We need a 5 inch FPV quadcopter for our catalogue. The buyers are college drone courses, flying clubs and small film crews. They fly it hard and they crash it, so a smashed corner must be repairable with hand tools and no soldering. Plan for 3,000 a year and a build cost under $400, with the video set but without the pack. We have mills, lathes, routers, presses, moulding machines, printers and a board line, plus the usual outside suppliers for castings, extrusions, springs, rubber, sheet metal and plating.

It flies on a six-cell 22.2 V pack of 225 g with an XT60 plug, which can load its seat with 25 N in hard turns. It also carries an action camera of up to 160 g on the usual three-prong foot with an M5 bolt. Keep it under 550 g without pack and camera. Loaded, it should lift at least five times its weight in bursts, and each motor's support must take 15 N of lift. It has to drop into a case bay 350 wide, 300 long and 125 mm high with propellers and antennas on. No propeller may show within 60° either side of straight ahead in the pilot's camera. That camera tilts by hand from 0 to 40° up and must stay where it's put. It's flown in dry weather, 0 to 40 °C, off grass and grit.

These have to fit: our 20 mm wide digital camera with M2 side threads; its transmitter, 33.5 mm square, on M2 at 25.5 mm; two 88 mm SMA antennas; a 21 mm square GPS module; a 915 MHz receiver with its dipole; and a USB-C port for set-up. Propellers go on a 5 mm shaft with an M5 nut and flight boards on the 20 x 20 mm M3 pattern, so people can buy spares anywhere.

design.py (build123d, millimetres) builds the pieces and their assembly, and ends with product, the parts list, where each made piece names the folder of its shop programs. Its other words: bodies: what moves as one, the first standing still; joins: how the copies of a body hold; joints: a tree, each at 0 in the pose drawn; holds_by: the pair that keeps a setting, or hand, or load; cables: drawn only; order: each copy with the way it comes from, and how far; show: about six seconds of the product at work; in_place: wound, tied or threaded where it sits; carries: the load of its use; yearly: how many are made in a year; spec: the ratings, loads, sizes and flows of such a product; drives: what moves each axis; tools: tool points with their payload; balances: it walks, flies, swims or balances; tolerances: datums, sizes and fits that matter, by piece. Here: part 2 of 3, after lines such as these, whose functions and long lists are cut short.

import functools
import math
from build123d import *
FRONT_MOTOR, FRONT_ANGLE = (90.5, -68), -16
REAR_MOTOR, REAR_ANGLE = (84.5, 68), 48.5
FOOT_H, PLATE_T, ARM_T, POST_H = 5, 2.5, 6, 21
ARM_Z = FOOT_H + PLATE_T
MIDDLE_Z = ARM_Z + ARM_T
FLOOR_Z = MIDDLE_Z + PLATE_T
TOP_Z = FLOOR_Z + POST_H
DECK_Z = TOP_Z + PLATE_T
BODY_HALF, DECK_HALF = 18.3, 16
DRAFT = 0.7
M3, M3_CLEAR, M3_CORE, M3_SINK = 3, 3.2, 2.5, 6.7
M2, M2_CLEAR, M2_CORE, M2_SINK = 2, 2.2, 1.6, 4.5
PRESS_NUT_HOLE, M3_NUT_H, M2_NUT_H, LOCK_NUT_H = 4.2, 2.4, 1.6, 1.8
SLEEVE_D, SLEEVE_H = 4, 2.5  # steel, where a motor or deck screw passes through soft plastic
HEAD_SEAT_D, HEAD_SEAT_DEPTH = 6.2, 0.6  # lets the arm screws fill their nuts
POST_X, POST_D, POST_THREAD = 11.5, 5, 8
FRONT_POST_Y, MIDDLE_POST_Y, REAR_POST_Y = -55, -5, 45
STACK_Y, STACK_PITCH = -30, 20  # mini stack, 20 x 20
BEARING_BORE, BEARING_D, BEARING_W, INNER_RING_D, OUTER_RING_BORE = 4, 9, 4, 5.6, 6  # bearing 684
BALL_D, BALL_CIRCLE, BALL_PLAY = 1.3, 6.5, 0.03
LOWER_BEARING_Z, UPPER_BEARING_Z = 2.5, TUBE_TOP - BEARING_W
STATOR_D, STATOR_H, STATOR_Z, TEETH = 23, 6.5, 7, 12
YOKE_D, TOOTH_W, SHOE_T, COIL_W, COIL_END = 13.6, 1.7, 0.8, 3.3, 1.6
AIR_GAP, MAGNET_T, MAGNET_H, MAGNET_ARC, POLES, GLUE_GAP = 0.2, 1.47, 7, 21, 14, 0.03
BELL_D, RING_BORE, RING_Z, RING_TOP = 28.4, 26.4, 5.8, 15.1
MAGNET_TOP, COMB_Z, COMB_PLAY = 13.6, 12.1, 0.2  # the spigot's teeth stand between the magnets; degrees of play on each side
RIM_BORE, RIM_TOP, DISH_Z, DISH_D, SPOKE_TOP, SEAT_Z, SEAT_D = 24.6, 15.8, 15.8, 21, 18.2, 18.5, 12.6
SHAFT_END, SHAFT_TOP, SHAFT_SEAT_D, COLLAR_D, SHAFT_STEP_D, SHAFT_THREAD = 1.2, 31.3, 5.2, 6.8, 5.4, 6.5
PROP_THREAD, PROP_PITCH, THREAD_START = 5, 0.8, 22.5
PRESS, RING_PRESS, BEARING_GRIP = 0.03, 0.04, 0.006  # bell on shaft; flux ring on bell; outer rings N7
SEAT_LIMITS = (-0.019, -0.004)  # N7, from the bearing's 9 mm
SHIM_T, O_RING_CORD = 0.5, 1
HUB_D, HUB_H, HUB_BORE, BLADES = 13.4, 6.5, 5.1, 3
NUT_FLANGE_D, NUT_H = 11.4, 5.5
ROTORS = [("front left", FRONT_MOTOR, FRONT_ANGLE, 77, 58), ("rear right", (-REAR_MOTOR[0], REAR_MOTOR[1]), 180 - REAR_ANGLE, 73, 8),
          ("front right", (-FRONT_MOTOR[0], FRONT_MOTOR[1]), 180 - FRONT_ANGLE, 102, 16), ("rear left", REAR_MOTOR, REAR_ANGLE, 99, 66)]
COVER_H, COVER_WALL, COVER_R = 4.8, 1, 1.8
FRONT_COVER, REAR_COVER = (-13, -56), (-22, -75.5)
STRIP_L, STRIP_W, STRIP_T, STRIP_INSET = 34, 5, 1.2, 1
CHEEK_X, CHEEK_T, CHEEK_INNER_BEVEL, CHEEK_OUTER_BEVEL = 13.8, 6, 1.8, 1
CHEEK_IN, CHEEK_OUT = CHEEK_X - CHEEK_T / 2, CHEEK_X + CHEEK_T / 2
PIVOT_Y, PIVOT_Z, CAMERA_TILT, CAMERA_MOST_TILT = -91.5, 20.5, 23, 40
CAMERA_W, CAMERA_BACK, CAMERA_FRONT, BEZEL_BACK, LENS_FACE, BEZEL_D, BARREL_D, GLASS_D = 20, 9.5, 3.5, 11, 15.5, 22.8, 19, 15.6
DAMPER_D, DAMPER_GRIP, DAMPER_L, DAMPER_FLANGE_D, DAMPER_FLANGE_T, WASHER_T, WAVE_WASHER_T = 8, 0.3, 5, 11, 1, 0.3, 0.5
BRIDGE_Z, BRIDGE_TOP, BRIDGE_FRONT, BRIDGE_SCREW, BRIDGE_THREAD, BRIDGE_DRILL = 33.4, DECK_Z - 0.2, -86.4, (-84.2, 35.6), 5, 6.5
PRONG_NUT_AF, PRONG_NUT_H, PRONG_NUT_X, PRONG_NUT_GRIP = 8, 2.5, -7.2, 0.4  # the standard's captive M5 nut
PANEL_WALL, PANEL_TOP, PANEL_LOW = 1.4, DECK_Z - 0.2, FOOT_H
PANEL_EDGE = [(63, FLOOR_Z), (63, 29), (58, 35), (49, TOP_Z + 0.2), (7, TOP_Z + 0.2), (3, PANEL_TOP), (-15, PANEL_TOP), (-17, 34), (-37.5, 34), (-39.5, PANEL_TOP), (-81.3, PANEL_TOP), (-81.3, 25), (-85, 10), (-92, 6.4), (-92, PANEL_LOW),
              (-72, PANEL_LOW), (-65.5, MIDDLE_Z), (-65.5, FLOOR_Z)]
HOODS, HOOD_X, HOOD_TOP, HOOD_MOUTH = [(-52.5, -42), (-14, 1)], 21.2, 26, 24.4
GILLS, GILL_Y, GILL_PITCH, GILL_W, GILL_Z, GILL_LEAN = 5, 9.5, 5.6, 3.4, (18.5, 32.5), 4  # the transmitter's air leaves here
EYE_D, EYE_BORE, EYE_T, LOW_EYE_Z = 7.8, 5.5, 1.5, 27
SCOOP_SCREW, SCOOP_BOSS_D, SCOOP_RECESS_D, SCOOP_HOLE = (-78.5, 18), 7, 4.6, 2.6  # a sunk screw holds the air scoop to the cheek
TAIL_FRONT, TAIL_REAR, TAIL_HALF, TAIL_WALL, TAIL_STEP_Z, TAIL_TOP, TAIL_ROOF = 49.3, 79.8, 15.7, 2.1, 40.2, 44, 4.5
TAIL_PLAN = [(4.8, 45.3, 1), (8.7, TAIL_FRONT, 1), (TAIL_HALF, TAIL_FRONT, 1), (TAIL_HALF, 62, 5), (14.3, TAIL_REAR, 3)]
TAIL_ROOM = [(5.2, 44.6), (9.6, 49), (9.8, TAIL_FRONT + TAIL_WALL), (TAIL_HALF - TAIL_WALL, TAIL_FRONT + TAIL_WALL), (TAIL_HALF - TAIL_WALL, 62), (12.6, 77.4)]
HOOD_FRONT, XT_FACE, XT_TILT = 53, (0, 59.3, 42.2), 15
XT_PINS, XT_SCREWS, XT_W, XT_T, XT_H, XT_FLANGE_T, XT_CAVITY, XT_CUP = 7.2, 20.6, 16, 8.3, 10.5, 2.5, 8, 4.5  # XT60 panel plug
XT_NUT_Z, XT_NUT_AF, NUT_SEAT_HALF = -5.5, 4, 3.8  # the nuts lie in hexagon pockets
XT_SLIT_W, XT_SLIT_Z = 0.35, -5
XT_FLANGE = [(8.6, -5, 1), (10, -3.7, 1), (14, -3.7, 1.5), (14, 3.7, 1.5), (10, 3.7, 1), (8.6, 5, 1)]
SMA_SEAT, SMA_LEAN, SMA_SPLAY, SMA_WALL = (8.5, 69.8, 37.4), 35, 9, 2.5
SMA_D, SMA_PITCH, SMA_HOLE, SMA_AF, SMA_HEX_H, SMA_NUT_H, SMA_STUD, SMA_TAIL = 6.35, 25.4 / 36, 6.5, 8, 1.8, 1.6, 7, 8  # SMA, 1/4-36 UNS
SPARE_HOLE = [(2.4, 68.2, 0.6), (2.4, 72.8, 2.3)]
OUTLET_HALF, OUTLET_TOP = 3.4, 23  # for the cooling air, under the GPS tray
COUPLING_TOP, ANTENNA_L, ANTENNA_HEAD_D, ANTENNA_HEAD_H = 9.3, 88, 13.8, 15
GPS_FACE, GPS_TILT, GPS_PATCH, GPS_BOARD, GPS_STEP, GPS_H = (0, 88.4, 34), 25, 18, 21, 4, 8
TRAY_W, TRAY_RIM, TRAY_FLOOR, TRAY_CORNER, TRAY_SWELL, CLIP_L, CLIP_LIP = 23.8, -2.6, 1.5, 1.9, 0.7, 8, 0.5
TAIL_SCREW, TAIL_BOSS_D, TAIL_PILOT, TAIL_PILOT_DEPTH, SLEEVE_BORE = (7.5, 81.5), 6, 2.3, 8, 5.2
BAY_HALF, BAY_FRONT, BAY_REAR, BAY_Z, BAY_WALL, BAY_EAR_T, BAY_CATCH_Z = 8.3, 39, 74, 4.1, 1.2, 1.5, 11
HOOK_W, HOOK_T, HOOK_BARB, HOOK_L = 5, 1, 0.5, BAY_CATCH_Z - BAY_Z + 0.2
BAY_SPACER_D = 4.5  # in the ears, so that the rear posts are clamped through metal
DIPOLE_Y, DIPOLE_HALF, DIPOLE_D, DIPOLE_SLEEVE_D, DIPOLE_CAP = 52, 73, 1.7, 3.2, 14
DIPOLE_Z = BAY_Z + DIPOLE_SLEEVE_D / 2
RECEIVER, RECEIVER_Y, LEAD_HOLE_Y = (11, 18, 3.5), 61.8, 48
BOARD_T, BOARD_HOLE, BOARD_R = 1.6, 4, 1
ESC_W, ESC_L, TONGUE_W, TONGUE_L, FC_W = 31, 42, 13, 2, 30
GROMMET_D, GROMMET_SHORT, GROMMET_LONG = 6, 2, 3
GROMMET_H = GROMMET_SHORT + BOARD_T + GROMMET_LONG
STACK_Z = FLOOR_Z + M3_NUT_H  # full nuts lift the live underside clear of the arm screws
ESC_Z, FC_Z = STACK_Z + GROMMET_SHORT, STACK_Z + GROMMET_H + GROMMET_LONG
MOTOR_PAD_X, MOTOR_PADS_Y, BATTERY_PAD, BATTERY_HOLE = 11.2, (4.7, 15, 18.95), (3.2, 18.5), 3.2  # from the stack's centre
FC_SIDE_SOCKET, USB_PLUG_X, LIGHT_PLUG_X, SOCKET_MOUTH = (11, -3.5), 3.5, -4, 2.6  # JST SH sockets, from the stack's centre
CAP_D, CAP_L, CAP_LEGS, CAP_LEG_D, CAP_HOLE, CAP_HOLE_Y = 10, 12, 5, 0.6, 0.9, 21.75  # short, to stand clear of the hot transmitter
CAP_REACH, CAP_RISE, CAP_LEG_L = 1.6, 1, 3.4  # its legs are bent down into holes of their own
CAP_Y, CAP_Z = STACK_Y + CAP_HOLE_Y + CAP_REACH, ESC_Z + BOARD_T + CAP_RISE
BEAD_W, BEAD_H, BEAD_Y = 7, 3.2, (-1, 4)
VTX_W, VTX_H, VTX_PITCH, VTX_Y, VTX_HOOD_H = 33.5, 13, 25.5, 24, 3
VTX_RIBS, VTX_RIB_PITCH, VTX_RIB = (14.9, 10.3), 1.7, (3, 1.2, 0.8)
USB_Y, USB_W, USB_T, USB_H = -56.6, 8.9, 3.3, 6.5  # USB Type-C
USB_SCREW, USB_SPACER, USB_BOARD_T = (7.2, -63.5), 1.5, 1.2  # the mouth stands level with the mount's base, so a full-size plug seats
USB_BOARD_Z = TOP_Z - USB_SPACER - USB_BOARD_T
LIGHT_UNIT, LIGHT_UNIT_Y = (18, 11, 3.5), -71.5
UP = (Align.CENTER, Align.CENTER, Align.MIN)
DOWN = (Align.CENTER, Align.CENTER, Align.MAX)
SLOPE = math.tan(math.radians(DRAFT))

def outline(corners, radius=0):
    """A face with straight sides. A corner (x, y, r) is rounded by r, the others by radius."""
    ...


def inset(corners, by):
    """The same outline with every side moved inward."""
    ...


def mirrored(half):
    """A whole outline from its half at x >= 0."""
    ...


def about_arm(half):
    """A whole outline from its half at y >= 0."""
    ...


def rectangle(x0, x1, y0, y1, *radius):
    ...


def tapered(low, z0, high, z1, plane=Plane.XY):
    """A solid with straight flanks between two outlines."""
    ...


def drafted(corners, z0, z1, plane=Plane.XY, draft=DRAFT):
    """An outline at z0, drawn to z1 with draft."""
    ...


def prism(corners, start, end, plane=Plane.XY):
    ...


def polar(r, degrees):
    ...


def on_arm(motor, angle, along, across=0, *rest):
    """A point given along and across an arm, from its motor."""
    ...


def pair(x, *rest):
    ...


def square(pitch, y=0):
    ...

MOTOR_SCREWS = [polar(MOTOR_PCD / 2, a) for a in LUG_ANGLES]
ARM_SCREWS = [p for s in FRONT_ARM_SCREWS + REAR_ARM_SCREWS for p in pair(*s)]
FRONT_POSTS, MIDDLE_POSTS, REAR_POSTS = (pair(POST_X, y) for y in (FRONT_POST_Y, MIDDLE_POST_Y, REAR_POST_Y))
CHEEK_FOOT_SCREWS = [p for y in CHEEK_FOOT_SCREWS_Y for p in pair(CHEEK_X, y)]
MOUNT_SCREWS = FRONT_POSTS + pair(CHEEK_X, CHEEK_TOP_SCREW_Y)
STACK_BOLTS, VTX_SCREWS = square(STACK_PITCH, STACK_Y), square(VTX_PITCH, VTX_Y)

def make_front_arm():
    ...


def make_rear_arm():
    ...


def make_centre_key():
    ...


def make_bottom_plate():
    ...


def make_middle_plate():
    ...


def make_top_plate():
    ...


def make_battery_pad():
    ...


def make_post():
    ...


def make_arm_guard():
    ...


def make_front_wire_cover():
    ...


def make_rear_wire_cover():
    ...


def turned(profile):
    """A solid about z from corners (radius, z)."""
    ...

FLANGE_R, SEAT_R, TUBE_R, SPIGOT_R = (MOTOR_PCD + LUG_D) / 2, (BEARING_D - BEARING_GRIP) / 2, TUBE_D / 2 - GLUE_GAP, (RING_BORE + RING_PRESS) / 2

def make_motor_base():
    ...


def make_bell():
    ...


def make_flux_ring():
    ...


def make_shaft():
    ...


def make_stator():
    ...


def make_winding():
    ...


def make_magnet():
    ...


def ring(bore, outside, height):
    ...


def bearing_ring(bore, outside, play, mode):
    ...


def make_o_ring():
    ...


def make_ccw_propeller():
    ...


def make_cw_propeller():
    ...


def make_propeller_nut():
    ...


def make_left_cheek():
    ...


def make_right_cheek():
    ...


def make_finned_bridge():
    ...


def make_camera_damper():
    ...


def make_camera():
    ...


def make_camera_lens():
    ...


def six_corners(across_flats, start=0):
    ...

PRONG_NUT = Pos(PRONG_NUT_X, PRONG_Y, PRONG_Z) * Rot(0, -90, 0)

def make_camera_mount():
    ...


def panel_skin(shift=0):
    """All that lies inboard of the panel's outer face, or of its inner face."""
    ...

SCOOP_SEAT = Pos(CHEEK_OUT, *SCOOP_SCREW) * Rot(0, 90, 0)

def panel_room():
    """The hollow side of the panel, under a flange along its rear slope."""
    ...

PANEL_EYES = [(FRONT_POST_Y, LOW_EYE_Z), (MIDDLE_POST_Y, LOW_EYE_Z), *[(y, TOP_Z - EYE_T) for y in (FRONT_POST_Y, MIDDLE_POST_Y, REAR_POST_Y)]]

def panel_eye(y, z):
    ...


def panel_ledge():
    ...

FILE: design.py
@functools.cache
def panel_body():
    """The panel before it is hollowed."""
    with BuildPart() as part:
        add(panel_skin())
        add(prism(PANEL_EDGE, 10, 30, Plane.YZ), mode=Mode.INTERSECT)
        for y0, y1 in HOODS:
            add(prism([(y0, 10), (y1, 10), (y1, HOOD_MOUTH, 1), (y0, HOOD_MOUTH, 1)], 10, 30, Plane.YZ), mode=Mode.SUBTRACT)
        low, high = GILL_Z
        gill = [(0, low, 0.8), (GILL_W, low, 0.8), (GILL_W + GILL_LEAN, high, 0.8), (GILL_LEAN, high, 0.8)]
        with Locations(*[(0, GILL_Y + k * GILL_PITCH) for k in range(GILLS)]):
            add(drafted(gill, BODY_HALF + 1, BODY_HALF - 3, Plane.YZ, 2), mode=Mode.SUBTRACT)
        with Locations(SCOOP_SEAT):
            Cylinder(SCOOP_HOLE / 2, 4 * PANEL_WALL, mode=Mode.SUBTRACT)
        with Locations(SCOOP_SEAT * Pos(0, 0, PANEL_WALL)):
            Cone(SCOOP_RECESS_D / 2, SCOOP_RECESS_D / 2 + 0.1, 6, align=UP, mode=Mode.SUBTRACT)
    return part.part


@functools.cache
def make_left_panel():
    with BuildPart() as part:
        add(panel_body())
        add(panel_room(), mode=Mode.SUBTRACT)
        add([panel_eye(*eye) for eye in PANEL_EYES])
        add(panel_ledge())
        with Locations(*[(POST_X, y) for y in (FRONT_POST_Y, MIDDLE_POST_Y, REAR_POST_Y)]):
            Hole(EYE_BORE / 2)
    return part.part


def make_right_panel():
    with BuildPart() as part:
        add(make_left_panel())
        mirror(about=Plane.YZ, mode=Mode.REPLACE)
    return part.part


# ================================================================ tail
def sma_plane(side):
    lean, splay = math.radians(SMA_LEAN), math.radians(SMA_SPLAY)
    axis = Vector(side * math.sin(splay), math.cos(splay) * math.sin(lean), math.cos(splay) * math.cos(lean))
    return Plane((side * SMA_SEAT[0], *SMA_SEAT[1:]), x_dir=axis * axis.Z - Vector(0, 0, 1), z_dir=axis)  # x points down the slope


SMA_PLANES = [sma_plane(1), sma_plane(-1)]
XT_PLANE = Plane(Pos(*XT_FACE) * Rot(-XT_TILT, 0, 0))
GPS_PLANE = Plane(Pos(*GPS_FACE) * Rot(-GPS_TILT, 0, 0))
TRAY_PLAN = mirrored([(TRAY_W / 2 + TRAY_SWELL, -TRAY_W / 2, 2), (TRAY_W / 2 + TRAY_SWELL, CLIP_L / 2 + 2.5), (TRAY_W / 2, CLIP_L / 2 + 3.5),
                      (TRAY_W / 2, TRAY_W / 2 - TRAY_CORNER), (TRAY_W / 2 - TRAY_CORNER, TRAY_W / 2)])
XT_NUTS = [XT_PLANE.location * Pos(*p, XT_NUT_Z) * Rot(0, 0, 90) for p in pair(XT_SCREWS / 2, 0)]


def above(plane, height=0):
    return prism(rectangle(-40, 40, -40, 40), height, height + 40, plane)


def xt_body(gap=0):
    return inset([(-XT_W / 2, -XT_T / 2), (XT_W / 2 - 2.6, -XT_T / 2), (XT_W / 2, -1.5), (XT_W / 2, 1.5), (XT_W / 2 - 2.6, XT_T / 2), (-XT_W / 2, XT_T / 2)], -gap)


def hexagon_pocket(plane, across_flats, depth):
    """Under a slanted plane, with two flats along the mould's pull; its downhill end, at +x, falls plumb."""
    corners, plumb = six_corners(across_flats + 0.05), depth * math.tan(math.acos(plane.z_dir.Z) + math.radians(1))
    return tapered([(x + plumb * (x > 0), y) for x, y in inset(corners, -depth * SLOPE)], -depth, corners, 0, plane)


@functools.cache
def tail_room():
    reach = GPS_BOARD / 2 + 0.1
    with BuildPart() as window:  # under the tray's front wall
        add(drafted(rectangle(-reach - 0.4, reach + 0.4, 70, TAIL_REAR - 1.7), FLOOR_Z, 40))
        add(prism(rectangle(-20, 20, -reach, 20), -40, TRAY_RIM + 0.5, GPS_PLANE), mode=Mode.INTERSECT)
    with BuildPart() as part:
        add(drafted(mirrored(TAIL_ROOM), FLOOR_Z, TAIL_TOP))
        add(prism([(40, 10), (40, TOP_Z + 0.3), (49, TOP_Z + 0.3), (HOOD_FRONT + 1, 40), (73.8, 40), (74.1, 28), (79, 10)], -20, 20, Plane.YZ), mode=Mode.INTERSECT)
        add(above(XT_PLANE, -TAIL_ROOF), mode=Mode.SUBTRACT)
        for side, plane, nut in zip((1, -1), SMA_PLANES, XT_NUTS):
            add(above(plane, -SMA_WALL - SMA_HEX_H), mode=Mode.SUBTRACT)
            seat = rectangle(side * (XT_W / 2 + 0.4), side * TAIL_HALF, nut.position.Y - NUT_SEAT_HALF, nut.position.Y + NUT_SEAT_HALF)
            add(drafted(seat, TAIL_STEP_Z, 30) & above(XT_PLANE, XT_NUT_Z - M2_NUT_H - 0.2), mode=Mode.SUBTRACT)
        for plane, nut in zip(SMA_PLANES, XT_NUTS):
            add(hexagon_pocket(plane.offset(-SMA_WALL), SMA_AF, SMA_HEX_H + 3))
            add(hexagon_pocket(Plane(nut), XT_NUT_AF, M2_NUT_H + 0.4))
        add(window.part)
        add(drafted(rectangle(-OUTLET_HALF, OUTLET_HALF, TAIL_REAR - 4, TAIL_REAR + 1), FLOOR_Z, OUTLET_TOP))
        add(drafted(rectangle(-2.5, 2.5, 72, 77.3), FLOOR_Z, 33))  # way of the GPS lead
    return part.part


@functools.cache
def gps_pocket():
    half = GPS_BOARD / 2
    with BuildPart() as part:
        add(drafted(mirrored([(half, -half), (half, half, 0.9)]), -GPS_H, 0, GPS_PLANE, -DRAFT))
        for side in (1, -1):
            clip = [(side * (half + 1), -GPS_STEP), (side * (half - CLIP_LIP), -GPS_STEP), (side * (half - CLIP_LIP), 0.5 - GPS_STEP), (side * (half + 1), TRAY_RIM + 1.4)]
            add(prism(clip, -CLIP_L / 2, CLIP_L / 2, Plane(GPS_PLANE.location * Rot(90, 0, 0))), mode=Mode.SUBTRACT)
    return part.part


def xt_pocket():
    floor, upright = inset(mirrored(XT_FLANGE), -0.1), (XT_FLANGE_T + 1) * math.tan(math.radians(XT_TILT))
    with BuildPart() as part:
        add(tapered(floor, -XT_FLANGE_T, [(x, y - upright * (y < 0), r) for x, y, r in floor], 1, XT_PLANE))
        add(prism(xt_body(0.15), -TAIL_ROOF - 0.5, 0, XT_PLANE))
        with Locations(*[XT_PLANE.location * Pos(*p) for p in pair(XT_SCREWS / 2, 0)]):
            Cylinder(M2_CLEAR / 2, 0.5 - XT_NUT_Z, align=DOWN)
    return part.part


@functools.cache
def make_tail_block():
    with BuildPart() as hood:
        add(prism(rectangle(-20, 20, 40, 85), 10, TAIL_STEP_Z))
        add(drafted(rectangle(-20, 20, HOOD_FRONT, 85), TAIL_STEP_Z - 1, TAIL_TOP + 1))
        add(tapered(mirrored([(4.4, 45.8), (8.4, 49.9), (12.4, HOOD_FRONT + 1)]), TAIL_STEP_Z, mirrored([(10.4, HOOD_FRONT + 0.2), (12, HOOD_FRONT + 0.4), (12.3, HOOD_FRONT + 1)]), TAIL_TOP))
        for plane in (XT_PLANE, *SMA_PLANES):
            add(above(plane), mode=Mode.SUBTRACT)
    with BuildPart() as part:
        add(drafted(mirrored(TAIL_PLAN), FLOOR_Z, TAIL_TOP))
        add(hood.part, mode=Mode.INTERSECT)
        add(drafted(TRAY_PLAN, TRAY_RIM, -GPS_H - TRAY_FLOOR, GPS_PLANE, 1))
        add(drafted(rectangle(0.7 - TRAY_W / 2, TRAY_W / 2 - 0.7, TAIL_REAR - 2, TAIL_REAR + 0.1), FLOOR_Z, 28.5, draft=-DRAFT))
        with Locations(*pair(*TAIL_SCREW, FLOOR_Z)):
            Cone(TAIL_BOSS_D / 2, TAIL_BOSS_D / 2 + 0.2, 13, align=UP)
        add(tail_room(), mode=Mode.SUBTRACT)
        r = EYE_D / 2
        for side in (1, -1):  # sleeves on the rear posts
            sleeve = [(POST_X - r, REAR_POST_Y - r, r - 0.1), (POST_X + r, REAR_POST_Y - r, r - 0.1), (POST_X + r, TAIL_FRONT + 1.5), (10.4, TAIL_FRONT + 1.5), (10.4, REAR_POST_Y + r), (POST_X - r, REAR_POST_Y + 1.5, 2)]
            add(drafted([(side * c[0], *c[1:]) for c in sleeve], FLOOR_Z, TOP_Z - EYE_T, draft=0.6))
        with Locations(*REAR_POSTS):
            Hole(SLEEVE_BORE / 2)
        with Locations(*pair(*TAIL_SCREW, FLOOR_Z)):
            Cylinder(TAIL_PILOT / 2, TAIL_PILOT_DEPTH, align=UP, mode=Mode.SUBTRACT)
        add(gps_pocket(), mode=Mode.SUBTRACT)
        add(xt_pocket(), mode=Mode.SUBTRACT)
        add(drafted(mirrored(SPARE_HOLE), 30, TAIL_TOP, draft=-DRAFT), mode=Mode.SUBTRACT)
        with Locations(*[plane.location for plane in SMA_PLANES]):
            Cylinder(SMA_HOLE / 2, 2 * SMA_WALL + 1, mode=Mode.SUBTRACT)
    return part.part


def make_xt60_plug():
    with BuildPart() as part:
        add(prism(mirrored(XT_FLANGE), -XT_FLANGE_T, 0))
        add(prism(xt_body(), -XT_H, 0))
        add(prism(xt_body(-0.75), -XT_CAVITY, 0), mode=Mode.SUBTRACT)
        with Locations(*pair(XT_SCREWS / 2, 0)):
            CounterSinkHole(M2_CLEAR / 2, M2_SINK / 2, counter_sink_angle=90)
        with Locations(*pair(XT_PINS / 2, 0)):
            Hole(2.1)
    return part.part


def make_xt60_pin():
    with BuildPart() as part:
        add(turned([(0, XT_SLIT_Z), (0.6, XT_SLIT_Z), (0.6, -1), (1.3, -1), (1.75, -1.6), (1.75, -XT_CAVITY), (2.1, -XT_CAVITY), (2.1, -XT_H - XT_CUP), (0, -XT_H - XT_CUP)]))
        with PolarLocations(0, 2, angular_range=180):
            Box(5, XT_SLIT_W, -XT_SLIT_Z, align=DOWN, mode=Mode.SUBTRACT)
    return part.part


def hexagon(across_flats, height, bore, z=0, rotation=30):
    with BuildPart() as part:
        with BuildSketch(Plane.XY.offset(z)):
            RegularPolygon(across_flats / 2, 6, major_radius=False, rotation=rotation)
            Circle(bore / 2, mode=Mode.SUBTRACT)
        extrude(amount=height)
    return part.part


def make_antenna_jack():
    with BuildPart() as part:
        add(hexagon(SMA_AF, SMA_HEX_H, 2, -SMA_WALL - SMA_HEX_H, 0))
        add(turned([(0, SMA_STUD), (SMA_D / 2, SMA_STUD), (SMA_D / 2, -SMA_WALL - 1), (1.6, -SMA_WALL - 1), (1.6, -SMA_WALL - SMA_TAIL), (0, -SMA_WALL - SMA_TAIL)]))
    return part.part


def make_antenna_coupling():
    with BuildPart() as part:
        add(hexagon(SMA_AF, 6, 2, SMA_NUT_H + 0.4))
        add(turned(rectangle(0, SMA_AF / 2 - 0.2, SMA_STUD, COUPLING_TOP)))
        Cylinder(SMA_D / 2, SMA_STUD, align=UP, mode=Mode.SUBTRACT)
    return part.part


def make_video_antenna():
    head, r = ANTENNA_L - ANTENNA_HEAD_H, ANTENNA_HEAD_D / 2
    return turned([(0, COUPLING_TOP), (2.9, COUPLING_TOP), (2.8, 17), (2.2, 18.5), (2.1, 27), (1.7, 27.5), (1.7, head - 4), (3.2, head - 4, 0.8), (3.4, head - 1), (r, head, 1.5), (r - 0.3, ANTENNA_L, 2.5), (0, ANTENNA_L)])


def make_gps_module():
    with BuildPart() as part:
        add(prism(rectangle(-GPS_BOARD / 2, GPS_BOARD / 2, -GPS_BOARD / 2, GPS_BOARD / 2, 1), -GPS_H, -GPS_STEP))
        add(prism(rectangle(-GPS_PATCH / 2, GPS_PATCH / 2, -GPS_PATCH / 2, GPS_PATCH / 2, 1.2), -GPS_STEP, 0))
        chamfer(part.faces().sort_by(Axis.Z)[-1].edges(), 0.3)
    return part.part


# ================================================================ receiver bay
BAY_PLAN = rectangle(-BAY_HALF, BAY_HALF, BAY_FRONT, BAY_REAR, 2.4)
BAY_Y = (BAY_FRONT + BAY_REAR) / 2


def bay_room():
    return drafted(inset(BAY_PLAN, BAY_WALL), MIDDLE_Z, BAY_Z)


def make_receiver_bay():
    with BuildPart() as part:
        add(drafted(BAY_PLAN, MIDDLE_Z, BAY_Z))
        with BuildSketch(Plane.XY.offset(MIDDLE_Z)):
            with Locations((0, REAR_POST_Y)):
                SlotOverall(2 * POST_X + EYE_D, EYE_D)
        extrude(amount=-BAY_EAR_T)
        add(bay_room(), mode=Mode.SUBTRACT)
        with Locations(*REAR_POSTS):
            Hole(BAY_SPACER_D / 2 + 0.1)
        with Locations((0, BAY_Y, BAY_CATCH_Z)):
            Box(HOOK_W + 1, 50, 5, align=UP, mode=Mode.SUBTRACT)
        with BuildSketch(Plane.YZ):
            with Locations((DIPOLE_Y, DIPOLE_Z - 2)):
                SlotCenterToCenter(4, DIPOLE_D + 0.2, rotation=90)
        extrude(amount=BAY_HALF + 1, both=True, mode=Mode.SUBTRACT)
    return part.part


HOOK_FACE = (BAY_REAR - BAY_FRONT) / 2 - BAY_WALL - 0.2


def make_bay_cover():
    half = (BAY_REAR - BAY_FRONT) / 2 - 0.1
    with BuildPart() as part:
        add(prism(rectangle(0.1 - BAY_HALF, BAY_HALF - 0.1, -half, half, 2.3), -BAY_WALL, 0))
        with Locations((0, HOOK_FACE + 2), (0, -HOOK_FACE - 2)):
            Box(HOOK_W + 1, 4, 4, mode=Mode.SUBTRACT)
        for side in (1, -1):
            tip = HOOK_FACE + 0.2 + HOOK_BARB
            hook = [(HOOK_FACE, 0), (HOOK_FACE, HOOK_L), (tip, HOOK_L), (tip, HOOK_L + 0.4), (HOOK_FACE - 0.2, HOOK_L + 1.9), (HOOK_FACE - HOOK_T + 0.15, HOOK_L + 1.9), (HOOK_FACE - HOOK_T, 0)]
            add(prism([(side * y, z) for y, z in hook], -3, 3, Plane.YZ) & drafted(rectangle(-HOOK_W / 2, HOOK_W / 2, -30, 30), 0, 10))
        with Locations(*pair(BAY_HALF - BAY_WALL - 0.75, 5.5)):
            Box(1, 16, 1.2, align=UP)
    return part.part


def make_dipole():
    wire, sleeve = DIPOLE_D / 2, DIPOLE_SLEEVE_D / 2
    half = [(0, DIPOLE_HALF), (sleeve - 0.1, DIPOLE_HALF, 1), (sleeve - 0.1, DIPOLE_HALF - DIPOLE_CAP), (wire, DIPOLE_HALF - DIPOLE_CAP - 0.5), (wire, 6.8), (sleeve, 6.8)]
    return turned(about_arm(half))


def block(size, radius=1):
    with BuildPart() as part:
        Box(*size, align=UP)
        fillet(part.edges().filter_by(Axis.Z), radius)
    return part.part


# ================================================================ electronics
def stack_board(half):
    with BuildPart() as part:
        with BuildSketch():
            add(outline(mirrored(half), BOARD_R))
        extrude(amount=BOARD_T)
        with Locations(*square(STACK_PITCH)):
            Hole(BOARD_HOLE / 2)
    return part.part


def make_speed_controller():
    with BuildPart() as part:
        add(stack_board([(ESC_W / 2, -ESC_L / 2), (ESC_W / 2, ESC_L / 2), (TONGUE_W / 2, ESC_L / 2), (TONGUE_W / 2 - TONGUE_L, ESC_L / 2 + TONGUE_L)]))
        with Locations(*pair(*BATTERY_PAD)):
            Hole(BATTERY_HOLE / 2)
        with Locations(*pair(CAP_LEGS / 2, CAP_HOLE_Y)):
            Hole(CAP_HOLE / 2)
    return part.part


def make_flight_controller():
    return stack_board([(FC_W / 2, -FC_W / 2), (FC_W / 2, FC_W / 2)])


USB_BOARD = mirrored([(7, 5.6, 1), (7, -3.4, 1), (10.4, -3.4, 1), (10.4, -10.4, 1)])
USB_HOLES = pair(USB_SCREW[0], USB_SCREW[1] - USB_Y)


def make_usb_board():
    with BuildPart() as part:
        with BuildSketch():
            add(outline(USB_BOARD))
        extrude(amount=USB_BOARD_T)
        with Locations(*USB_HOLES):
            Hole(M2_CLEAR / 2)
    return part.part


def make_usb_socket():
    with BuildPart() as part:
        with BuildSketch():
            SlotOverall(USB_W, USB_T)
        extrude(amount=USB_H)
        with BuildSketch(Plane.XY.offset(USB_H)):
            SlotOverall(USB_W - 0.6, USB_T - 0.7)
        extrude(amount=1 - USB_H, mode=Mode.SUBTRACT)
        Box(6.7, 0.7, USB_H - 1, align=UP)
    return part.part


def make_grommet():
    neck, r = BOARD_HOLE / 2, GROMMET_D / 2
    return turned([(M3 / 2, 0), (r, 0, 0.5), (r, GROMMET_SHORT), (neck, GROMMET_SHORT), (neck, GROMMET_SHORT + BOARD_T), (r, GROMMET_SHORT + BOARD_T), (r, GROMMET_H, 0.5), (M3 / 2, GROMMET_H)])


def make_capacitor():
    with BuildPart() as part:
        Cylinder(CAP_D / 2, CAP_L, align=UP)
        fillet(part.edges().filter_by(GeomType.CIRCLE), 0.8)
        for side in (1, -1):
            with BuildLine() as leg:
                FilletPolyline(*[(side * CAP_LEGS / 2, y, z) for y, z in ((0, 0), (0, -CAP_REACH), (CAP_LEG_L, -CAP_REACH))], radius=0.6)
            with BuildSketch(Pos(side * CAP_LEGS / 2, 0)) as wire:
                Circle(CAP_LEG_D / 2)
            sweep(wire.sketch, leg.line)
    return part.part


def make_silicone_bead():  # bonds the capacitor's free end to the middle plate
    with BuildPart() as part:
        with BuildSketch(Plane.XZ.offset(-BEAD_Y[1])):
            add(outline(rectangle(-BEAD_W / 2, BEAD_W / 2, FLOOR_Z, FLOOR_Z + BEAD_H)))
            with Locations((0, CAP_Z)):
                Circle(CAP_D / 2, mode=Mode.SUBTRACT)
        extrude(amount=BEAD_Y[1] - BEAD_Y[0])
    return part.part


def make_video_transmitter():
    with BuildPart() as part:
        add(block((VTX_W, VTX_W, VTX_H), 3))
        with Locations((0, 3, VTX_H)):
            with GridLocations(3, 0, 9, 1):
                Box(1.4, 20, 1, align=DOWN, mode=Mode.SUBTRACT)
        with Locations(*pair(*VTX_RIBS, VTX_H)):
            with GridLocations(0, VTX_RIB_PITCH, 1, 3):
                Box(*VTX_RIB, align=UP)
        with Locations((0, 3 - VTX_W / 2, VTX_H)):
            Box(7, 6, VTX_HOOD_H, align=UP)
        with Locations(*square(VTX_PITCH)):
            Cylinder(M2 / 2, 5, align=UP, mode=Mode.SUBTRACT)
    return part.part


# ================================================================ standard parts
def socket_screw(d, length, head, key):
    with BuildPart() as part:
        add(turned([(0, -length), (0.4 * d, -length), (d / 2, 0.1 * d - length), *head, (0, head[-1][1])]))
        with BuildSketch(Plane.XY.offset(head[-1][1])):
            RegularPolygon(key / 2, 6, major_radius=False)
        extrude(amount=-0.35 * d, mode=Mode.SUBTRACT)
    return part.part


def button_screw(length):
    return socket_screw(M3, length, [(1.5, 0), (2.85, 0), (2.85, 0.3), (2.2, 1.2), (1.2, 1.65)], 2)


def sunk_screw(d, length):
    return socket_screw(d, length, [(d / 2, -0.62 * d), (1.12 * d, 0)], 0.65 * d)


def pan_screw(d, length, head_d, head_h):
    return socket_screw(d, length, [(d / 2, 0), (head_d / 2, 0), (head_d / 2, 0.5 * head_h), (0.33 * head_d, head_h)], 0.6 * d)


def cap_screw(length):
    return socket_screw(M2, length, [(1, 0), (1.9, 0), (1.9, 2)], 1.5)


def make_press_nut():
    return turned([(1.5, -0.9), (2.1, -0.9), (2.1, 0), (3.15, 0), (3.15, 1.5), (1.5, 1.5)])


# ================================================================ assembly
def at(points, z, turn=Rot()):
    return [Pos(*p, z) * turn for p in points]


OVER = Rot(180, 0, 0)
ARMS = [Pos(*motor, 0) * Rot(0, 0, angle) for _, motor, angle, _, _ in ROTORS]
MOTORS = [place * Pos(0, 0, MIDDLE_Z) for place in ARMS]
BELLS = [Pos(*motor, MIDDLE_Z) * Rot(0, 0, spoke) for _, motor, _, _, spoke in ROTORS]
HUBS = [Pos(*motor, MIDDLE_Z + SEAT_Z) * Rot(0, 0, blade) for _, motor, _, blade, _ in ROTORS]
BEARINGS = [place * Pos(0, 0, z) for place in MOTORS for z in (LOWER_BEARING_Z, UPPER_BEARING_Z)]
COVERS = [FRONT_COVER, REAR_COVER] * 2
FLIPPED_ARM = Pos(0, 0, MIDDLE_Z) * Rot(0, 180, 0)
CAMERA = Pos(0, PIVOT_Y, PIVOT_Z) * Rot(-CAMERA_TILT, 0, 0)
XT60 = XT_PLANE.location


def sideways(x, y, z):
    """Two places at x and -x, with their z axes pointing outward."""
    return [Pos(side * x, y, z) * Rot(0, side * 90, 0) for side in (1, -1)]


def copies(piece, places):
    return [place * piece for place in places]

if __name__ == "__main__":
    assembly = Compound(children=[
        Pos(0, 0, MIDDLE_Z) * make_middle_plate(),  # Middle plate-1
        Pos(0, 0, FOOT_H) * make_bottom_plate(),  # Bottom plate-1
        Pos(0, 0, TOP_Z) * make_top_plate(),  # Top plate-1
        Pos(0, 0, ARM_Z) * make_centre_key(),  # Centre key-1
        *copies(make_front_arm(), [Pos(0, 0, ARM_Z), FLIPPED_ARM]),  # Front arm
        *copies(make_rear_arm(), [Pos(0, 0, ARM_Z), FLIPPED_ARM]),  # Rear arm
        *copies(make_press_nut(), at(ARM_SCREWS, FLOOR_Z)),  # Press nut
        *copies(button_screw(12), at(ARM_SCREWS, FOOT_H + HEAD_SEAT_DEPTH, OVER)),  # Arm screw
        *copies(make_post(), at(FRONT_POSTS + MIDDLE_POSTS + REAR_POSTS, FLOOR_Z)),  # Post
        *copies(button_screw(16), at(FRONT_POSTS + MIDDLE_POSTS, FOOT_H, OVER)),  # Post screw
        *copies(sunk_screw(M3, 8), at(MIDDLE_POSTS + REAR_POSTS, DECK_Z)),  # Deck screw
        Pos(0, 0, DECK_Z) * make_battery_pad(),  # Battery pad-1
        Location() * make_left_panel(),  # Left panel-1
        Location() * make_right_panel(),  # Right panel-1
        *copies(cap_screw(6), sideways(CHEEK_OUT + PANEL_WALL, *SCOOP_SCREW)),  # Scoop screw
        *copies(make_arm_guard(), ARMS),  # Arm guard
        *copies(make_front_wire_cover(), [place * Pos(FRONT_COVER[1], 0) for place in MOTORS[::2]]),  # Front wire cover
        *copies(make_rear_wire_cover(), [place * Pos(REAR_COVER[1], 0) for place in MOTORS[1::2]]),  # Rear wire cover
        *copies(block((STRIP_L, STRIP_W, STRIP_T), 0.3), [place * Pos(span[0] - STRIP_INSET - STRIP_L / 2, 0, COVER_H - COVER_WALL - STRIP_T) for place, span in zip(MOTORS, COVERS)]),  # Light strip
        *copies(make_motor_base(), MOTORS),  # Motor base
        *copies(make_stator(), MOTORS),  # Stator
        *copies(make_winding(), MOTORS),  # Winding
        *copies(bearing_ring(OUTER_RING_BORE, BEARING_D, 0, Mode.ADD), BEARINGS),  # Bearing outer ring
        *copies(bearing_ring(BEARING_BORE, INNER_RING_D, BALL_PLAY, Mode.SUBTRACT), BEARINGS),  # Bearing inner ring
        *copies(make_shaft(), BELLS),  # Shaft
        *copies(make_bell(), BELLS),  # Bell
        *copies(make_flux_ring(), BELLS),  # Flux ring
        *copies(make_magnet(), [place * Rot(0, 0, k * 360 / POLES) for place in BELLS for k in range(POLES)]),  # Magnet
        *copies(ring(BEARING_BORE + 0.1, INNER_RING_D, SHIM_T), [place * Pos(0, 0, LOWER_BEARING_Z - SHIM_T) for place in BELLS]),  # Shaft shim
        *copies(make_o_ring(), [place * Pos(0, 0, (SHAFT_END + LOWER_BEARING_Z - SHIM_T) / 2) for place in BELLS]),  # Shaft O-ring
        *copies(button_screw(5), [place * Pos(0, 0, SHAFT_END) * OVER for place in BELLS]),  # Shaft screw
        *copies(button_screw(10), [place * Pos(*p, ARM_Z) * OVER for place in ARMS for p in MOTOR_SCREWS[2:]]),  # Motor screw
        *copies(ring(M3_CLEAR, SLEEVE_D, SLEEVE_H), [place * Pos(*p, ARM_Z - SLEEVE_H) for place in ARMS for p in MOTOR_SCREWS[:2]]),  # Guard sleeve
        *copies(button_screw(12), [place * Pos(*p, ARM_Z - SLEEVE_H) * OVER for place in ARMS for p in MOTOR_SCREWS[:2]]),  # Guard screw
        *copies(make_ccw_propeller(), HUBS[:2]),  # CCW propeller
        *copies(make_cw_propeller(), HUBS[2:]),  # CW propeller
        *copies(make_propeller_nut(), [place * Pos(0, 0, HUB_H) for place in HUBS]),  # Propeller nut
        Pos(CHEEK_X, 0) * make_left_cheek(),  # Left cheek-1
        Pos(-CHEEK_X, 0) * make_right_cheek(),  # Right cheek-1
        *copies(button_screw(8), at(CHEEK_FOOT_SCREWS, FOOT_H, OVER)),  # Cheek screw
        Location() * make_finned_bridge(),  # Finned bridge-1
        *copies(sunk_screw(M2, 10), sideways(CHEEK_OUT, *BRIDGE_SCREW)),  # Bridge screw
        *copies(make_camera_damper(), sideways(CHEEK_IN, PIVOT_Y, PIVOT_Z)),  # Camera damper
        CAMERA * make_camera(),  # Camera-1
        CAMERA * make_camera_lens(),  # Camera lens-1
        *copies(ring(M2_CLEAR, 5, WASHER_T), sideways(CHEEK_IN + DAMPER_L, PIVOT_Y, PIVOT_Z)),  # Camera washer
        *copies(ring(M2_CLEAR, 5, WAVE_WASHER_T), sideways(CHEEK_IN + DAMPER_L + WASHER_T, PIVOT_Y, PIVOT_Z)),  # Wave washer
        *copies(pan_screw(M2, 10, 4, 1.6), sideways(CHEEK_IN + DAMPER_L + WASHER_T + WAVE_WASHER_T, PIVOT_Y, PIVOT_Z)),  # Camera screw
        Pos(0, 0, DECK_Z) * make_camera_mount(),  # Action camera mount-1
        Pos(0, 0, DECK_Z) * PRONG_NUT * hexagon(PRONG_NUT_AF, PRONG_NUT_H, 5, rotation=0),  # Mount nut-1
        *copies(ring(M3_CLEAR, SLEEVE_D, SLEEVE_H), at(MOUNT_SCREWS, DECK_Z)),  # Mount sleeve
        *copies(button_screw(10), at(MOUNT_SCREWS, DECK_Z + SLEEVE_H)),  # Mount screw
        *copies(sunk_screw(M3, 20), at(STACK_BOLTS, MIDDLE_Z, OVER)),  # Stack bolt
        *copies(hexagon(5.5, M3_NUT_H, M3), at(STACK_BOLTS, FLOOR_Z)),  # Stack nut
        *copies(make_grommet(), at(STACK_BOLTS, STACK_Z) + at(STACK_BOLTS, STACK_Z + 2 * GROMMET_H, OVER)),  # Grommet
        *copies(hexagon(5.5, LOCK_NUT_H, M3), at(STACK_BOLTS, STACK_Z + 2 * GROMMET_H)),  # Stack lock nut
        Pos(0, STACK_Y, ESC_Z) * make_speed_controller(),  # Speed controller-1
        Pos(0, STACK_Y, FC_Z) * make_flight_controller(),  # Flight controller-1
        Pos(0, CAP_Y, CAP_Z) * Rot(-90, 0, 0) * make_capacitor(),  # Capacitor-1
        Location() * make_silicone_bead(),  # Silicone bead-1
        Pos(0, VTX_Y, FLOOR_Z) * make_video_transmitter(),  # Video transmitter-1
        *copies(cap_screw(6), at(VTX_SCREWS, MIDDLE_Z, OVER)),  # Transmitter screw
        Pos(0, LIGHT_UNIT_Y, ARM_Z) * block(LIGHT_UNIT),  # Light controller-1
        Pos(0, USB_Y, USB_BOARD_Z) * make_usb_board(),  # USB board-1
        Pos(0, USB_Y, USB_BOARD_Z + USB_BOARD_T) * make_usb_socket(),  # USB socket-1
        *copies(ring(M2_CLEAR, 4, USB_SPACER), at(pair(*USB_SCREW), TOP_Z - USB_SPACER)),  # USB spacer
        *copies(sunk_screw(M2, 8), at(pair(*USB_SCREW), DECK_Z)),  # USB screw
        *copies(hexagon(4, M2_NUT_H, M2), at(pair(*USB_SCREW), USB_BOARD_Z - M2_NUT_H)),  # USB nut
        Location() * make_tail_block(),  # Tail block-1
        *copies(pan_screw(2.9, 9.5, 5.5, 2.4), at(pair(*TAIL_SCREW), MIDDLE_Z, OVER)),  # Tail screw
        XT60 * make_xt60_plug(),  # XT60 plug-1
        *copies(make_xt60_pin(), [XT60 * place for place in at(pair(XT_PINS / 2, 0), 0)]),  # XT60 pin
        *copies(sunk_screw(M2, 8), [XT60 * place for place in at(pair(XT_SCREWS / 2, 0), 0)]),  # XT60 screw
        *copies(hexagon(XT_NUT_AF, M2_NUT_H, M2), [XT60 * place for place in at(pair(XT_SCREWS / 2, 0), XT_NUT_Z - M2_NUT_H)]),  # XT60 nut
        *copies(make_antenna_jack(), [plane.location for plane in SMA_PLANES]),  # Antenna jack
        *copies(hexagon(SMA_AF, SMA_NUT_H, SMA_D), [plane.location for plane in SMA_PLANES]),  # Jack nut
        *copies(make_antenna_coupling(), [plane.location for plane in SMA_PLANES]),  # Antenna coupling
        *copies(make_video_antenna(), [plane.location for plane in SMA_PLANES]),  # Video antenna
        GPS_PLANE.location * make_gps_module(),  # GPS module-1
        Location() * make_receiver_bay(),  # Receiver bay-1
        *copies(ring(M3_CLEAR, BAY_SPACER_D, BAY_EAR_T), at(REAR_POSTS, MIDDLE_Z - BAY_EAR_T)),  # Bay spacer
        *copies(button_screw(10), at(REAR_POSTS, MIDDLE_Z - BAY_EAR_T, OVER)),  # Bay screw
        Pos(0, BAY_Y, BAY_Z) * make_bay_cover(),  # Bay cover-1
        Pos(0, RECEIVER_Y, MIDDLE_Z - RECEIVER[2]) * block(RECEIVER),  # Receiver-1
        Pos(0, DIPOLE_Y, DIPOLE_Z) * Rot(0, 90, 0) * make_dipole(),  # Dipole-1
    ])


# ================================================================ product
def named(piece, *numbers):
    return [f"{piece}-{n}" for n in numbers]


def every(piece, count):
    return named(piece, *range(1, count + 1))


def share(piece, motor, each=1):
    """The copies that belong to one motor."""
    return named(piece, *range(motor * each + 1, (motor + 1) * each + 1))


def put(names, way=None, travel=40):
    return {"put": names if isinstance(names, list) else [names], **({"from": list(way), "travel": travel} if way else {})}


def made(folder, material, finish, **more):
    return {"folder": folder, "material": material, "finish": finish, **more}


def bought(name, finish, material, grams, **more):
    return {"bought": name, "finish": finish, "material": material, "grams": grams, **more}


def thread(male, d, pitch, start, end):
    return {"male": male, "d": d, "pitch": pitch, "from": list(start), "to": list(end)}


def cable(d, finish, *points):
    """Points (place, direction) on the frame, or (place, direction, body)."""
    return {"d": d, "finish": finish, "through": [[p[2] if len(p) > 2 else "frame", [round(v, 2) for v in p[0]], [round(v, 3) for v in Vector(*p[1]).normalized()]] for p in points]}


def harness(colours, socket, heading, *points):
    """Wires that lie side by side in a plug on the flight controller, and run on as a bundle."""
    ways, wires = [Vector(*way).normalized() for _, way in points], []
    planes = [Plane(place, x_dir=Vector(1, 0, 0) - way * way.X, z_dir=way) for (place, _), way in zip(points, ways)]
    for k, (colour, (a, b)) in enumerate(zip(colours, sorted(square(SIGNAL_D)))):
        plug = (socket[0] + k - (len(colours) - 1) / 2, STACK_Y + socket[1] + heading * SOCKET_MOUTH, FC_PLUG_Z)
        wires.append(cable(SIGNAL_D, f"{colour} rubber", (plug, (0, heading, 0)), *[(tuple(plane.from_local_coords((a, b))), tuple(plane.z_dir)) for plane in planes]))
    return wires


def other_side(points):
    return [((-p[0], *p[1:]), (-w[0], *w[1:])) for p, w in points]


def along_arm(motor, angle, across, stations):
    """Points toward the body: distance from the motor, height, and rise in degrees."""
    return [(on_arm(motor, angle, along, across, z), (*polar(-1, angle), math.tan(math.radians(rise)))) for along, z, rise in stations]


ABOVE, BELOW, AHEAD, LEFT, RIGHT = (0, 0, 1), (0, 0, -1), (0, -1, 0), (1, 0, 0), (-1, 0, 0)
PROPELLERS = every("CCW propeller", 2) + every("CW propeller", 2)
WIRE_COVERS = ["Front wire cover-1", "Rear wire cover-1", "Front wire cover-2", "Rear wire cover-2"]
ARM_COPIES = ["Front arm-1", "Rear arm-2", "Front arm-2", "Rear arm-1"]
ROTOR_NAMES = [f"{rotor[0]} rotor" for rotor in ROTORS]
CARBON = ("phenolic laminate", "#262626 plastic")
STATOR = "wound stator of a brushless motor 2306.5, 12 teeth, 1900 rpm/V, 25.2 V 45 A"
SLEEVE = f"spacer {M3_CLEAR} x {SLEEVE_D} x {SLEEVE_H}"
CAMERA_UNIT, XT_UNIT, ANTENNA_UNIT = "HD FPV camera 20 mm with coaxial lead", "XT60 panel plug, male, 60 A", "5.8 GHz circular antenna 88 mm, SMA"

WIRE_D, WIRE_PITCH, SIGNAL_D, BATTERY_LEAD_D = 1.7, 1.8, 0.6, 4.5
ESC_TOP, FC_TOP = ESC_Z + BOARD_T, FC_Z + BOARD_T
WIRE_Z, PAD_Z, FC_PLUG_Z = MIDDLE_Z + WIRE_D / 2 + 0.05, ESC_TOP + WIRE_D / 2 + 0.05, FC_TOP + 1.5
LEAD_OUT = [(-8, MIDDLE_Z + STATOR_Z - COIL_END - 0.8, -50), (-15.5, WIRE_Z, 0)]
# For each of a motor's three leads: its way over the speed controller (x, y from the stack's centre, heading), and its heading at the pad
FRONT_WAYS = [([(16, -19.3, 170)], 178), ([(16, -15.9, 160)], 175), ([(17.4, -14.2, 140), (14.7, -9.5, 105)], 140)]
REAR_WAYS = [([(17.2, 18.6, 238), (15, 12, 263)], 220), ([(15.7, 19.7, 230)], 225), ([(15.5, 22.7, 225)], 220)]
MOTOR_LEADS = []
for k in range(3):
    front = along_arm(FRONT_MOTOR, FRONT_ANGLE, (k - 1) * WIRE_PITCH, LEAD_OUT + [(-48, WIRE_Z, 0), (-56, 15.6, 17), (-63, 18.1, 22), (-70, 21, 21)])
    rear = along_arm(REAR_MOTOR, REAR_ANGLE, (k - 1) * WIRE_PITCH, LEAD_OUT + [(-63, WIRE_Z, 0), (-75.5, 16.4, 15), (-85, 18.9, 14), (-93, 21, 14)])
    for lead, (way, last), pad_y in ((front, FRONT_WAYS[k], -MOTOR_PADS_Y[2 - k]), (rear, REAR_WAYS[k], MOTOR_PADS_Y[k])):
        lead += [((x, STACK_Y + y, PAD_Z), (*polar(1, heading), 0)) for x, y, heading in way + [(MOTOR_PAD_X, pad_y, last)]]
        MOTOR_LEADS += [cable(WIRE_D, "black rubber", *lead), cable(WIRE_D, "black rubber", *other_side(lead))]

STRIP_Z, LIGHT_UNIT_TOP = MIDDLE_Z + COVER_H - COVER_WALL - STRIP_T / 2, ARM_Z + LIGHT_UNIT[2]
FRONT_LIGHT = along_arm(FRONT_MOTOR, FRONT_ANGLE, -2, [(FRONT_COVER[0] - STRIP_INSET - STRIP_L, STRIP_Z, 0)]) + along_arm(FRONT_MOTOR, FRONT_ANGLE, -3.15, [(-56, 16.4, 2), (-69, 16.6, 0)]) + [
    ((19, -51.2, 16.6), (-1, 0, 0)), ((15, -55.5, 16.6), AHEAD), ((10, -61, 16.6), (-1, -0.5, 0)), ((7, -65.6, 16.3), (-0.1, -1, -0.3)), ((7, -69, LIGHT_UNIT_TOP), BELOW)]
REAR_LIGHT = along_arm(REAR_MOTOR, REAR_ANGLE, -2, [(REAR_COVER[0] - STRIP_INSET - STRIP_L, STRIP_Z, 0)]) + along_arm(REAR_MOTOR, REAR_ANGLE, -3.15, [(-66, 15.8, 0), (-75.5, 16.4, 4), (-95, 17, 4)]) + [
    ((17, -11.5, 18.2), (-0.55, -0.83, 0.07)), ((15.4, -18, 18.4), AHEAD), ((15.2, -55, 18.2), AHEAD), ((10, -61, 17.8), (-1, -0.4, 0)), ((5, -66.5, 17), (-0.2, -1, -0.4)), ((4.5, -70.5, LIGHT_UNIT_TOP), BELOW)]
BATTERY_LEAD = [((BATTERY_PAD[0], STACK_Y + BATTERY_PAD[1], ESC_TOP), ABOVE), ((3.6, -7.7, 30.8), (0.06, 1, 1)), ((4.5, 1.2, 34.2), (0.17, 1, 0)), ((5.9, 14, 31.7), (0, 1, -0.06)), ((3, 38, 31.5), (0, 1, 0)),
                (tuple(XT_PLANE.from_local_coords((XT_PINS / 2, -2.1, -XT_H - XT_CUP / 2))), (0, 1, -0.1))]
# The loop lets a pigtail plug into the transmitter while the tail block is still off its posts; angle, height and rise round it
LOOP_CENTRE, LOOP_R, LOOP = (7.5, 58), 5.2, [(180, 17, 0), (120, 17, 0), (60, 17, 0), (0, 17, 0), (-60, 18, 0.2), (-120, 19.4, 0.4), (-180, 22, 0.6)]
PIGTAIL = [((5, VTX_Y + VTX_W / 2, 20), (0, 1, 0)), *[(on_arm(LOOP_CENTRE, angle, LOOP_R, 0, z), (*polar(1, angle - 90), rise)) for angle, z, rise in LOOP],
           (tuple(SMA_PLANES[0].from_local_coords((0, 0, -SMA_WALL - SMA_TAIL))), tuple(SMA_PLANES[0].z_dir))]
# Inboard of the middle posts, where the panels' eyes pass it by
TO_TAIL = [((8.3, -25.7, 31.8), (-0.8, 1, 0.2)), ((5.3, -19.5, 32.6), (0, 1, 0)), ((6.7, -10, 33), (0.05, 1, 0)), ((6.9, -1.5, 31.4), (0.05, 1, -0.25)), ((9.4, 12, 29.8), (0, 1, 0)), ((6.3, 39, 29.8), (-0.1, 1, -0.05))]
FOUR_WIRES, FC_EDGE, VTX_PLUG = ("red", "black", "white", "yellow"), FC_W / 2 - 3.25, (VTX_Y - VTX_W / 2, FLOOR_Z + VTX_H + VTX_HOOD_H / 2)

product = {
    "name": "5 inch FPV quadcopter",
    "yearly": 3000,
    "balances": True,
    "pieces": {
        "Middle plate": made("middle_plate", *CARBON),
        "Bottom plate": made("bottom_plate", *CARBON),
        "Top plate": made("top_plate", "phenolic laminate", "#333333 plastic"),
        "Centre key": made("centre_key", *CARBON),
        "Front arm": made("front_arm", *CARBON),
        "Rear arm": made("rear_arm", *CARBON),
        "Post": made("post", "aluminium 6061-T6", "#202020 aluminium"),
        "Battery pad": made("battery_pad", "rubber EPDM", "black rubber"),
        "Left panel": made("left_panel", "ABS", "#2b2b2b plastic"),
        "Right panel": made("right_panel", "ABS", "#2b2b2b plastic"),
        "Arm guard": made("arm_guard", "TPU", "#2b2b2b plastic"),
        "Front wire cover": made("front_wire_cover", "PC", "#5c524f plastic"),
        "Rear wire cover": made("rear_wire_cover", "PC", "#5c524f plastic"),
        "Motor base": made("motor_base", "aluminium 7075-T6", "aluminium"),
        "Shaft": made("shaft", "stainless steel 420", "stainless steel"),
        "Bell": made("bell", "aluminium 7075-T6", "aluminium"),
        "Flux ring": made("flux_ring", "free-cutting steel 11SMnPb30", "nickel"),
        "CCW propeller": made("ccw_propeller", "PC", "#b9b3b0 clear plastic"),
        "CW propeller": made("cw_propeller", "PC", "#b9b3b0 clear plastic"),
        "Left cheek": made("left_cheek", "aluminium 7075-T6", "aluminium"),
        "Right cheek": made("right_cheek", "aluminium 7075-T6", "aluminium"),
        "Finned bridge": made("finned_bridge", "aluminium 6061-T6", "#202020 aluminium"),
        "Camera damper": made("camera_damper", "silicone", "black rubber"),
        "Action camera mount": made("camera_mount", "TPU", "#2b2b2b plastic"),
        "Tail block": made("tail_block", "TPU", "#2b2b2b plastic"),
        "Receiver bay": made("receiver_bay", "PP", "#2b2b2b plastic"),
        "Bay cover": made("bay_cover", "PP", "#2b2b2b plastic"),
        "Speed controller": made("speed_controller", "FR4", "black plastic"),
        "Flight controller": made("flight_controller", "FR4", "black plastic"),
        "USB board": made("usb_board", "FR4", "black plastic"),
        "Stator": bought(STATOR, "#3f6b35 paint", "steel", 8.5),
        "Winding": bought(STATOR, "copper", "copper", 5),
        "Magnet": bought("arc magnet N52SH, 7 x 4.5 x 1.5", "nickel", "neodymium", 0.35),
        "Bearing outer ring": {"bought": "BEARING 684"},  # shielded, 4 x 9 x 4
        "Bearing inner ring": {"bought": "BEARING 684"},
        "Shaft shim": bought("shim washer 4.1 x 5.6 x 0.5", "brass", "brass", 0.05),
        "Shaft O-ring": {"bought": "ORING 4x1"},
        "Shaft screw": {"bought": "ISO7380 M3x5"},
        "Propeller nut": bought("flanged nylon-insert lock nut M5, low", "blackened steel", "steel", 1.6, threads=[thread(False, PROP_THREAD, PROP_PITCH, (0, 0, 0), (0, 0, NUT_H))]),
        "Camera": bought(CAMERA_UNIT, "#2b2b2b plastic", "aluminium", 15, threads=[thread(False, M2, 0.4, (x, 0, 0), (x - math.copysign(4.5, x), 0, 0)) for x in (CAMERA_W / 2, -CAMERA_W / 2)]),
        "Camera lens": bought(CAMERA_UNIT, "#05070a plastic", "glass", 1),
        "Video transmitter": bought("HD video transmitter 33.5 x 33.5, 7.4 to 26.4 V, 10.8 W", "#55585c paint", "aluminium", 17, threads=[thread(False, M2, 0.4, (*p, 0), (*p, 5)) for p in square(VTX_PITCH)]),
        "Video antenna": bought(ANTENNA_UNIT, "black plastic", "plastic", 4.5),
        "Antenna coupling": bought(ANTENNA_UNIT, "gold", "brass", 2, threads=[thread(False, SMA_D, SMA_PITCH, (0, 0, SMA_NUT_H + 0.4), (0, 0, SMA_STUD))]),
        "Antenna jack": bought("SMA bulkhead jack with pigtail", "gold", "brass", 3, threads=[thread(True, SMA_D, SMA_PITCH, (0, 0, -SMA_WALL), (0, 0, SMA_STUD))]),
        "Jack nut": bought("SMA panel nut 1/4-36", "gold", "brass", 0.3, threads=[thread(False, SMA_D, SMA_PITCH, (0, 0, 0), (0, 0, SMA_NUT_H))]),
        "GPS module": bought("GPS module 21 x 21 with patch antenna, 5 V 40 mA", "#1c1c1c plastic", "ceramic", 8),
        "Receiver": bought("radio receiver 915 MHz, 5 V 100 mA", "black plastic", "FR4", 1.5),
        "Dipole": bought("T dipole antenna 915 MHz", "black plastic", "plastic", 3),
        "Light controller": bought("radio controller for LED strips, with four sockets, 5 V 30 mA", "black plastic", "FR4", 1.5),
        "Light strip": bought("LED strip 34 x 5, RGB, 5 V 0.6 W, with lead and plug", "white plastic", "plastic", 0.5),
        "XT60 plug": bought(XT_UNIT, "#222222 plastic", "PA6", 1.5),
        "XT60 pin": bought(XT_UNIT, "gold", "brass", 1.3),
        "Capacitor": bought("polymer capacitor 470 uF 35 V, low ESR, 10 x 12", "aluminium", "aluminium", 1.6),
        "Silicone bead": bought("neutral-cure silicone adhesive", "black rubber", "silicone", 0.03),
        "USB socket": bought("USB-C receptacle, vertical, 16 pins", "stainless steel", "stainless steel", 0.7),
        "USB spacer": bought("spacer 2.2 x 4 x 1.5", "aluminium", "aluminium", 0.04),
        "Guard sleeve": bought(SLEEVE, "stainless steel", "stainless steel", 0.09),
        "Mount sleeve": bought(SLEEVE, "stainless steel", "stainless steel", 0.09),
        "Bay spacer": bought("spacer 3.2 x 4.5 x 1.5", "aluminium", "aluminium", 0.03),
        "Grommet": bought("silicone grommet M3 for a 4 mm hole", "#3a6fc4 rubber", "silicone", 0.13),
        # Screws that go into metal carry threadlocker.
        "Press nut": {"bought": "CLINCH M3"},  # with a knurled shank, for laminate
        "Arm screw": {"bought": "ISO7380 M3x12"},
        "Post screw": {"bought": "ISO7380 M3x16"},
        "Deck screw": {"bought": "ISO10642 M3x8", "finish": "#c9ab8c steel"},
        "Motor screw": {"bought": "ISO7380 M3x10"},
        "Guard screw": {"bought": "ISO7380 M3x12"},
        "Cheek screw": {"bought": "ISO7380 M3x8"},
        "Bridge screw": {"bought": "ISO10642 M2x10"},
        "Scoop screw": {"bought": "ISO4762 M2x6"},
        "Camera washer": {"bought": "ISO7089 M2"},
        "Wave washer": {"bought": "DIN137 M2"},
        "Camera screw": {"bought": "ISO7045 M2x10"},
        "Mount screw": {"bought": "ISO7380 M3x10", "finish": "#c9ab8c steel"},
        "Mount nut": {"bought": "ISO4035 M5"},
        "Stack bolt": {"bought": "ISO10642 M3x20"},
        "Stack nut": {"bought": "ISO4032 M3"},
        "Stack lock nut": bought("low polyamide nut M3, self-locking", "black plastic", "PA6", 0.04, threads=[thread(False, M3, 0.5, (0, 0, 0), (0, 0, LOCK_NUT_H))]),
        "Transmitter screw": {"bought": "ISO4762 M2x6"},
        "USB screw": {"bought": "ISO10642 M2x8"},
        "USB nut": {"bought": "ISO4032 M2"},
        "Tail screw": {"bought": "TAPPING 2.9x9.5"},
        "XT60 screw": {"bought": "ISO10642 M2x8", "finish": "blackened steel"},
        "XT60 nut": {"bought": "ISO4032 M2"},
        "Bay screw": {"bought": "ISO7380 M3x10"},
    },
    "bodies": {
        "frame": ["Middle plate-1"],
        **{name: [PROPELLERS[m], *share("Bearing inner ring", m, 2), *share("Magnet", m, POLES),
                  *[f"{piece}-{m + 1}" for piece in ("Shaft", "Bell", "Flux ring", "Shaft shim", "Shaft O-ring", "Shaft screw", "Propeller nut")]] for m, name in enumerate(ROTOR_NAMES)},
        "camera": ["Camera-1", "Camera lens-1", *every("Camera screw", 2), *every("Camera washer", 2), *every("Wave washer", 2)],
    },
    "joins": [
        *[[nut, "Middle plate-1", "press"] for nut in every("Press nut", 8)],
        *[[ring, f"Motor base-{m + 1}", "press"] for m in range(4) for ring in share("Bearing outer ring", m, 2)],
        *[[magnet, f"Flux ring-{m + 1}", "glue"] for m in range(4) for magnet in share("Magnet", m, POLES)],
        *[[f"{a}-{m + 1}", f"{b}-{m + 1}", how] for m in range(4) for a, b, how in (("Stator", "Motor base", "glue"), ("Bell", "Shaft", "press"), ("Flux ring", "Bell", "press"))],
        *[[cover, arm_copy, "glue"] for cover, arm_copy in zip(WIRE_COVERS, ARM_COPIES)],
        *[[strip, cover, "glue"] for strip, cover in zip(every("Light strip", 4), WIRE_COVERS)],
        ["Battery pad-1", "Top plate-1", "glue"], ["Receiver-1", "Middle plate-1", "glue"], ["Light controller-1", "Bottom plate-1", "glue"],
        ["Camera damper-1", "Left cheek-1", "press"], ["Camera damper-2", "Right cheek-1", "press"], ["Mount nut-1", "Action camera mount-1", "press"],
        ["Capacitor-1", "Speed controller-1", "solder"], ["Silicone bead-1", "Capacitor-1", "glue"], ["Silicone bead-1", "Middle plate-1", "glue"], ["USB socket-1", "USB board-1", "solder"],
        ["GPS module-1", "Tail block-1", "snap"], ["Bay cover-1", "Receiver bay-1", "snap"],
    ],
    # These bands keep the press fits tight in every copy.
    "tolerances": {
        "Motor base": {"features": [{"at": [0, 0, z + BEARING_W / 2], "size": [round(limit + BEARING_GRIP, 3) for limit in SEAT_LIMITS]} for z in (LOWER_BEARING_Z, UPPER_BEARING_Z)]},
        "Bell": {"features": [{"at": [SPIGOT_R, 0, (MAGNET_TOP + RING_TOP) / 2], "size": "js7"}]},
        "Flux ring": {"features": [{"at": [RING_BORE / 2, 0, (MAGNET_TOP + RING_TOP) / 2], "size": "JS7"}]},
    },
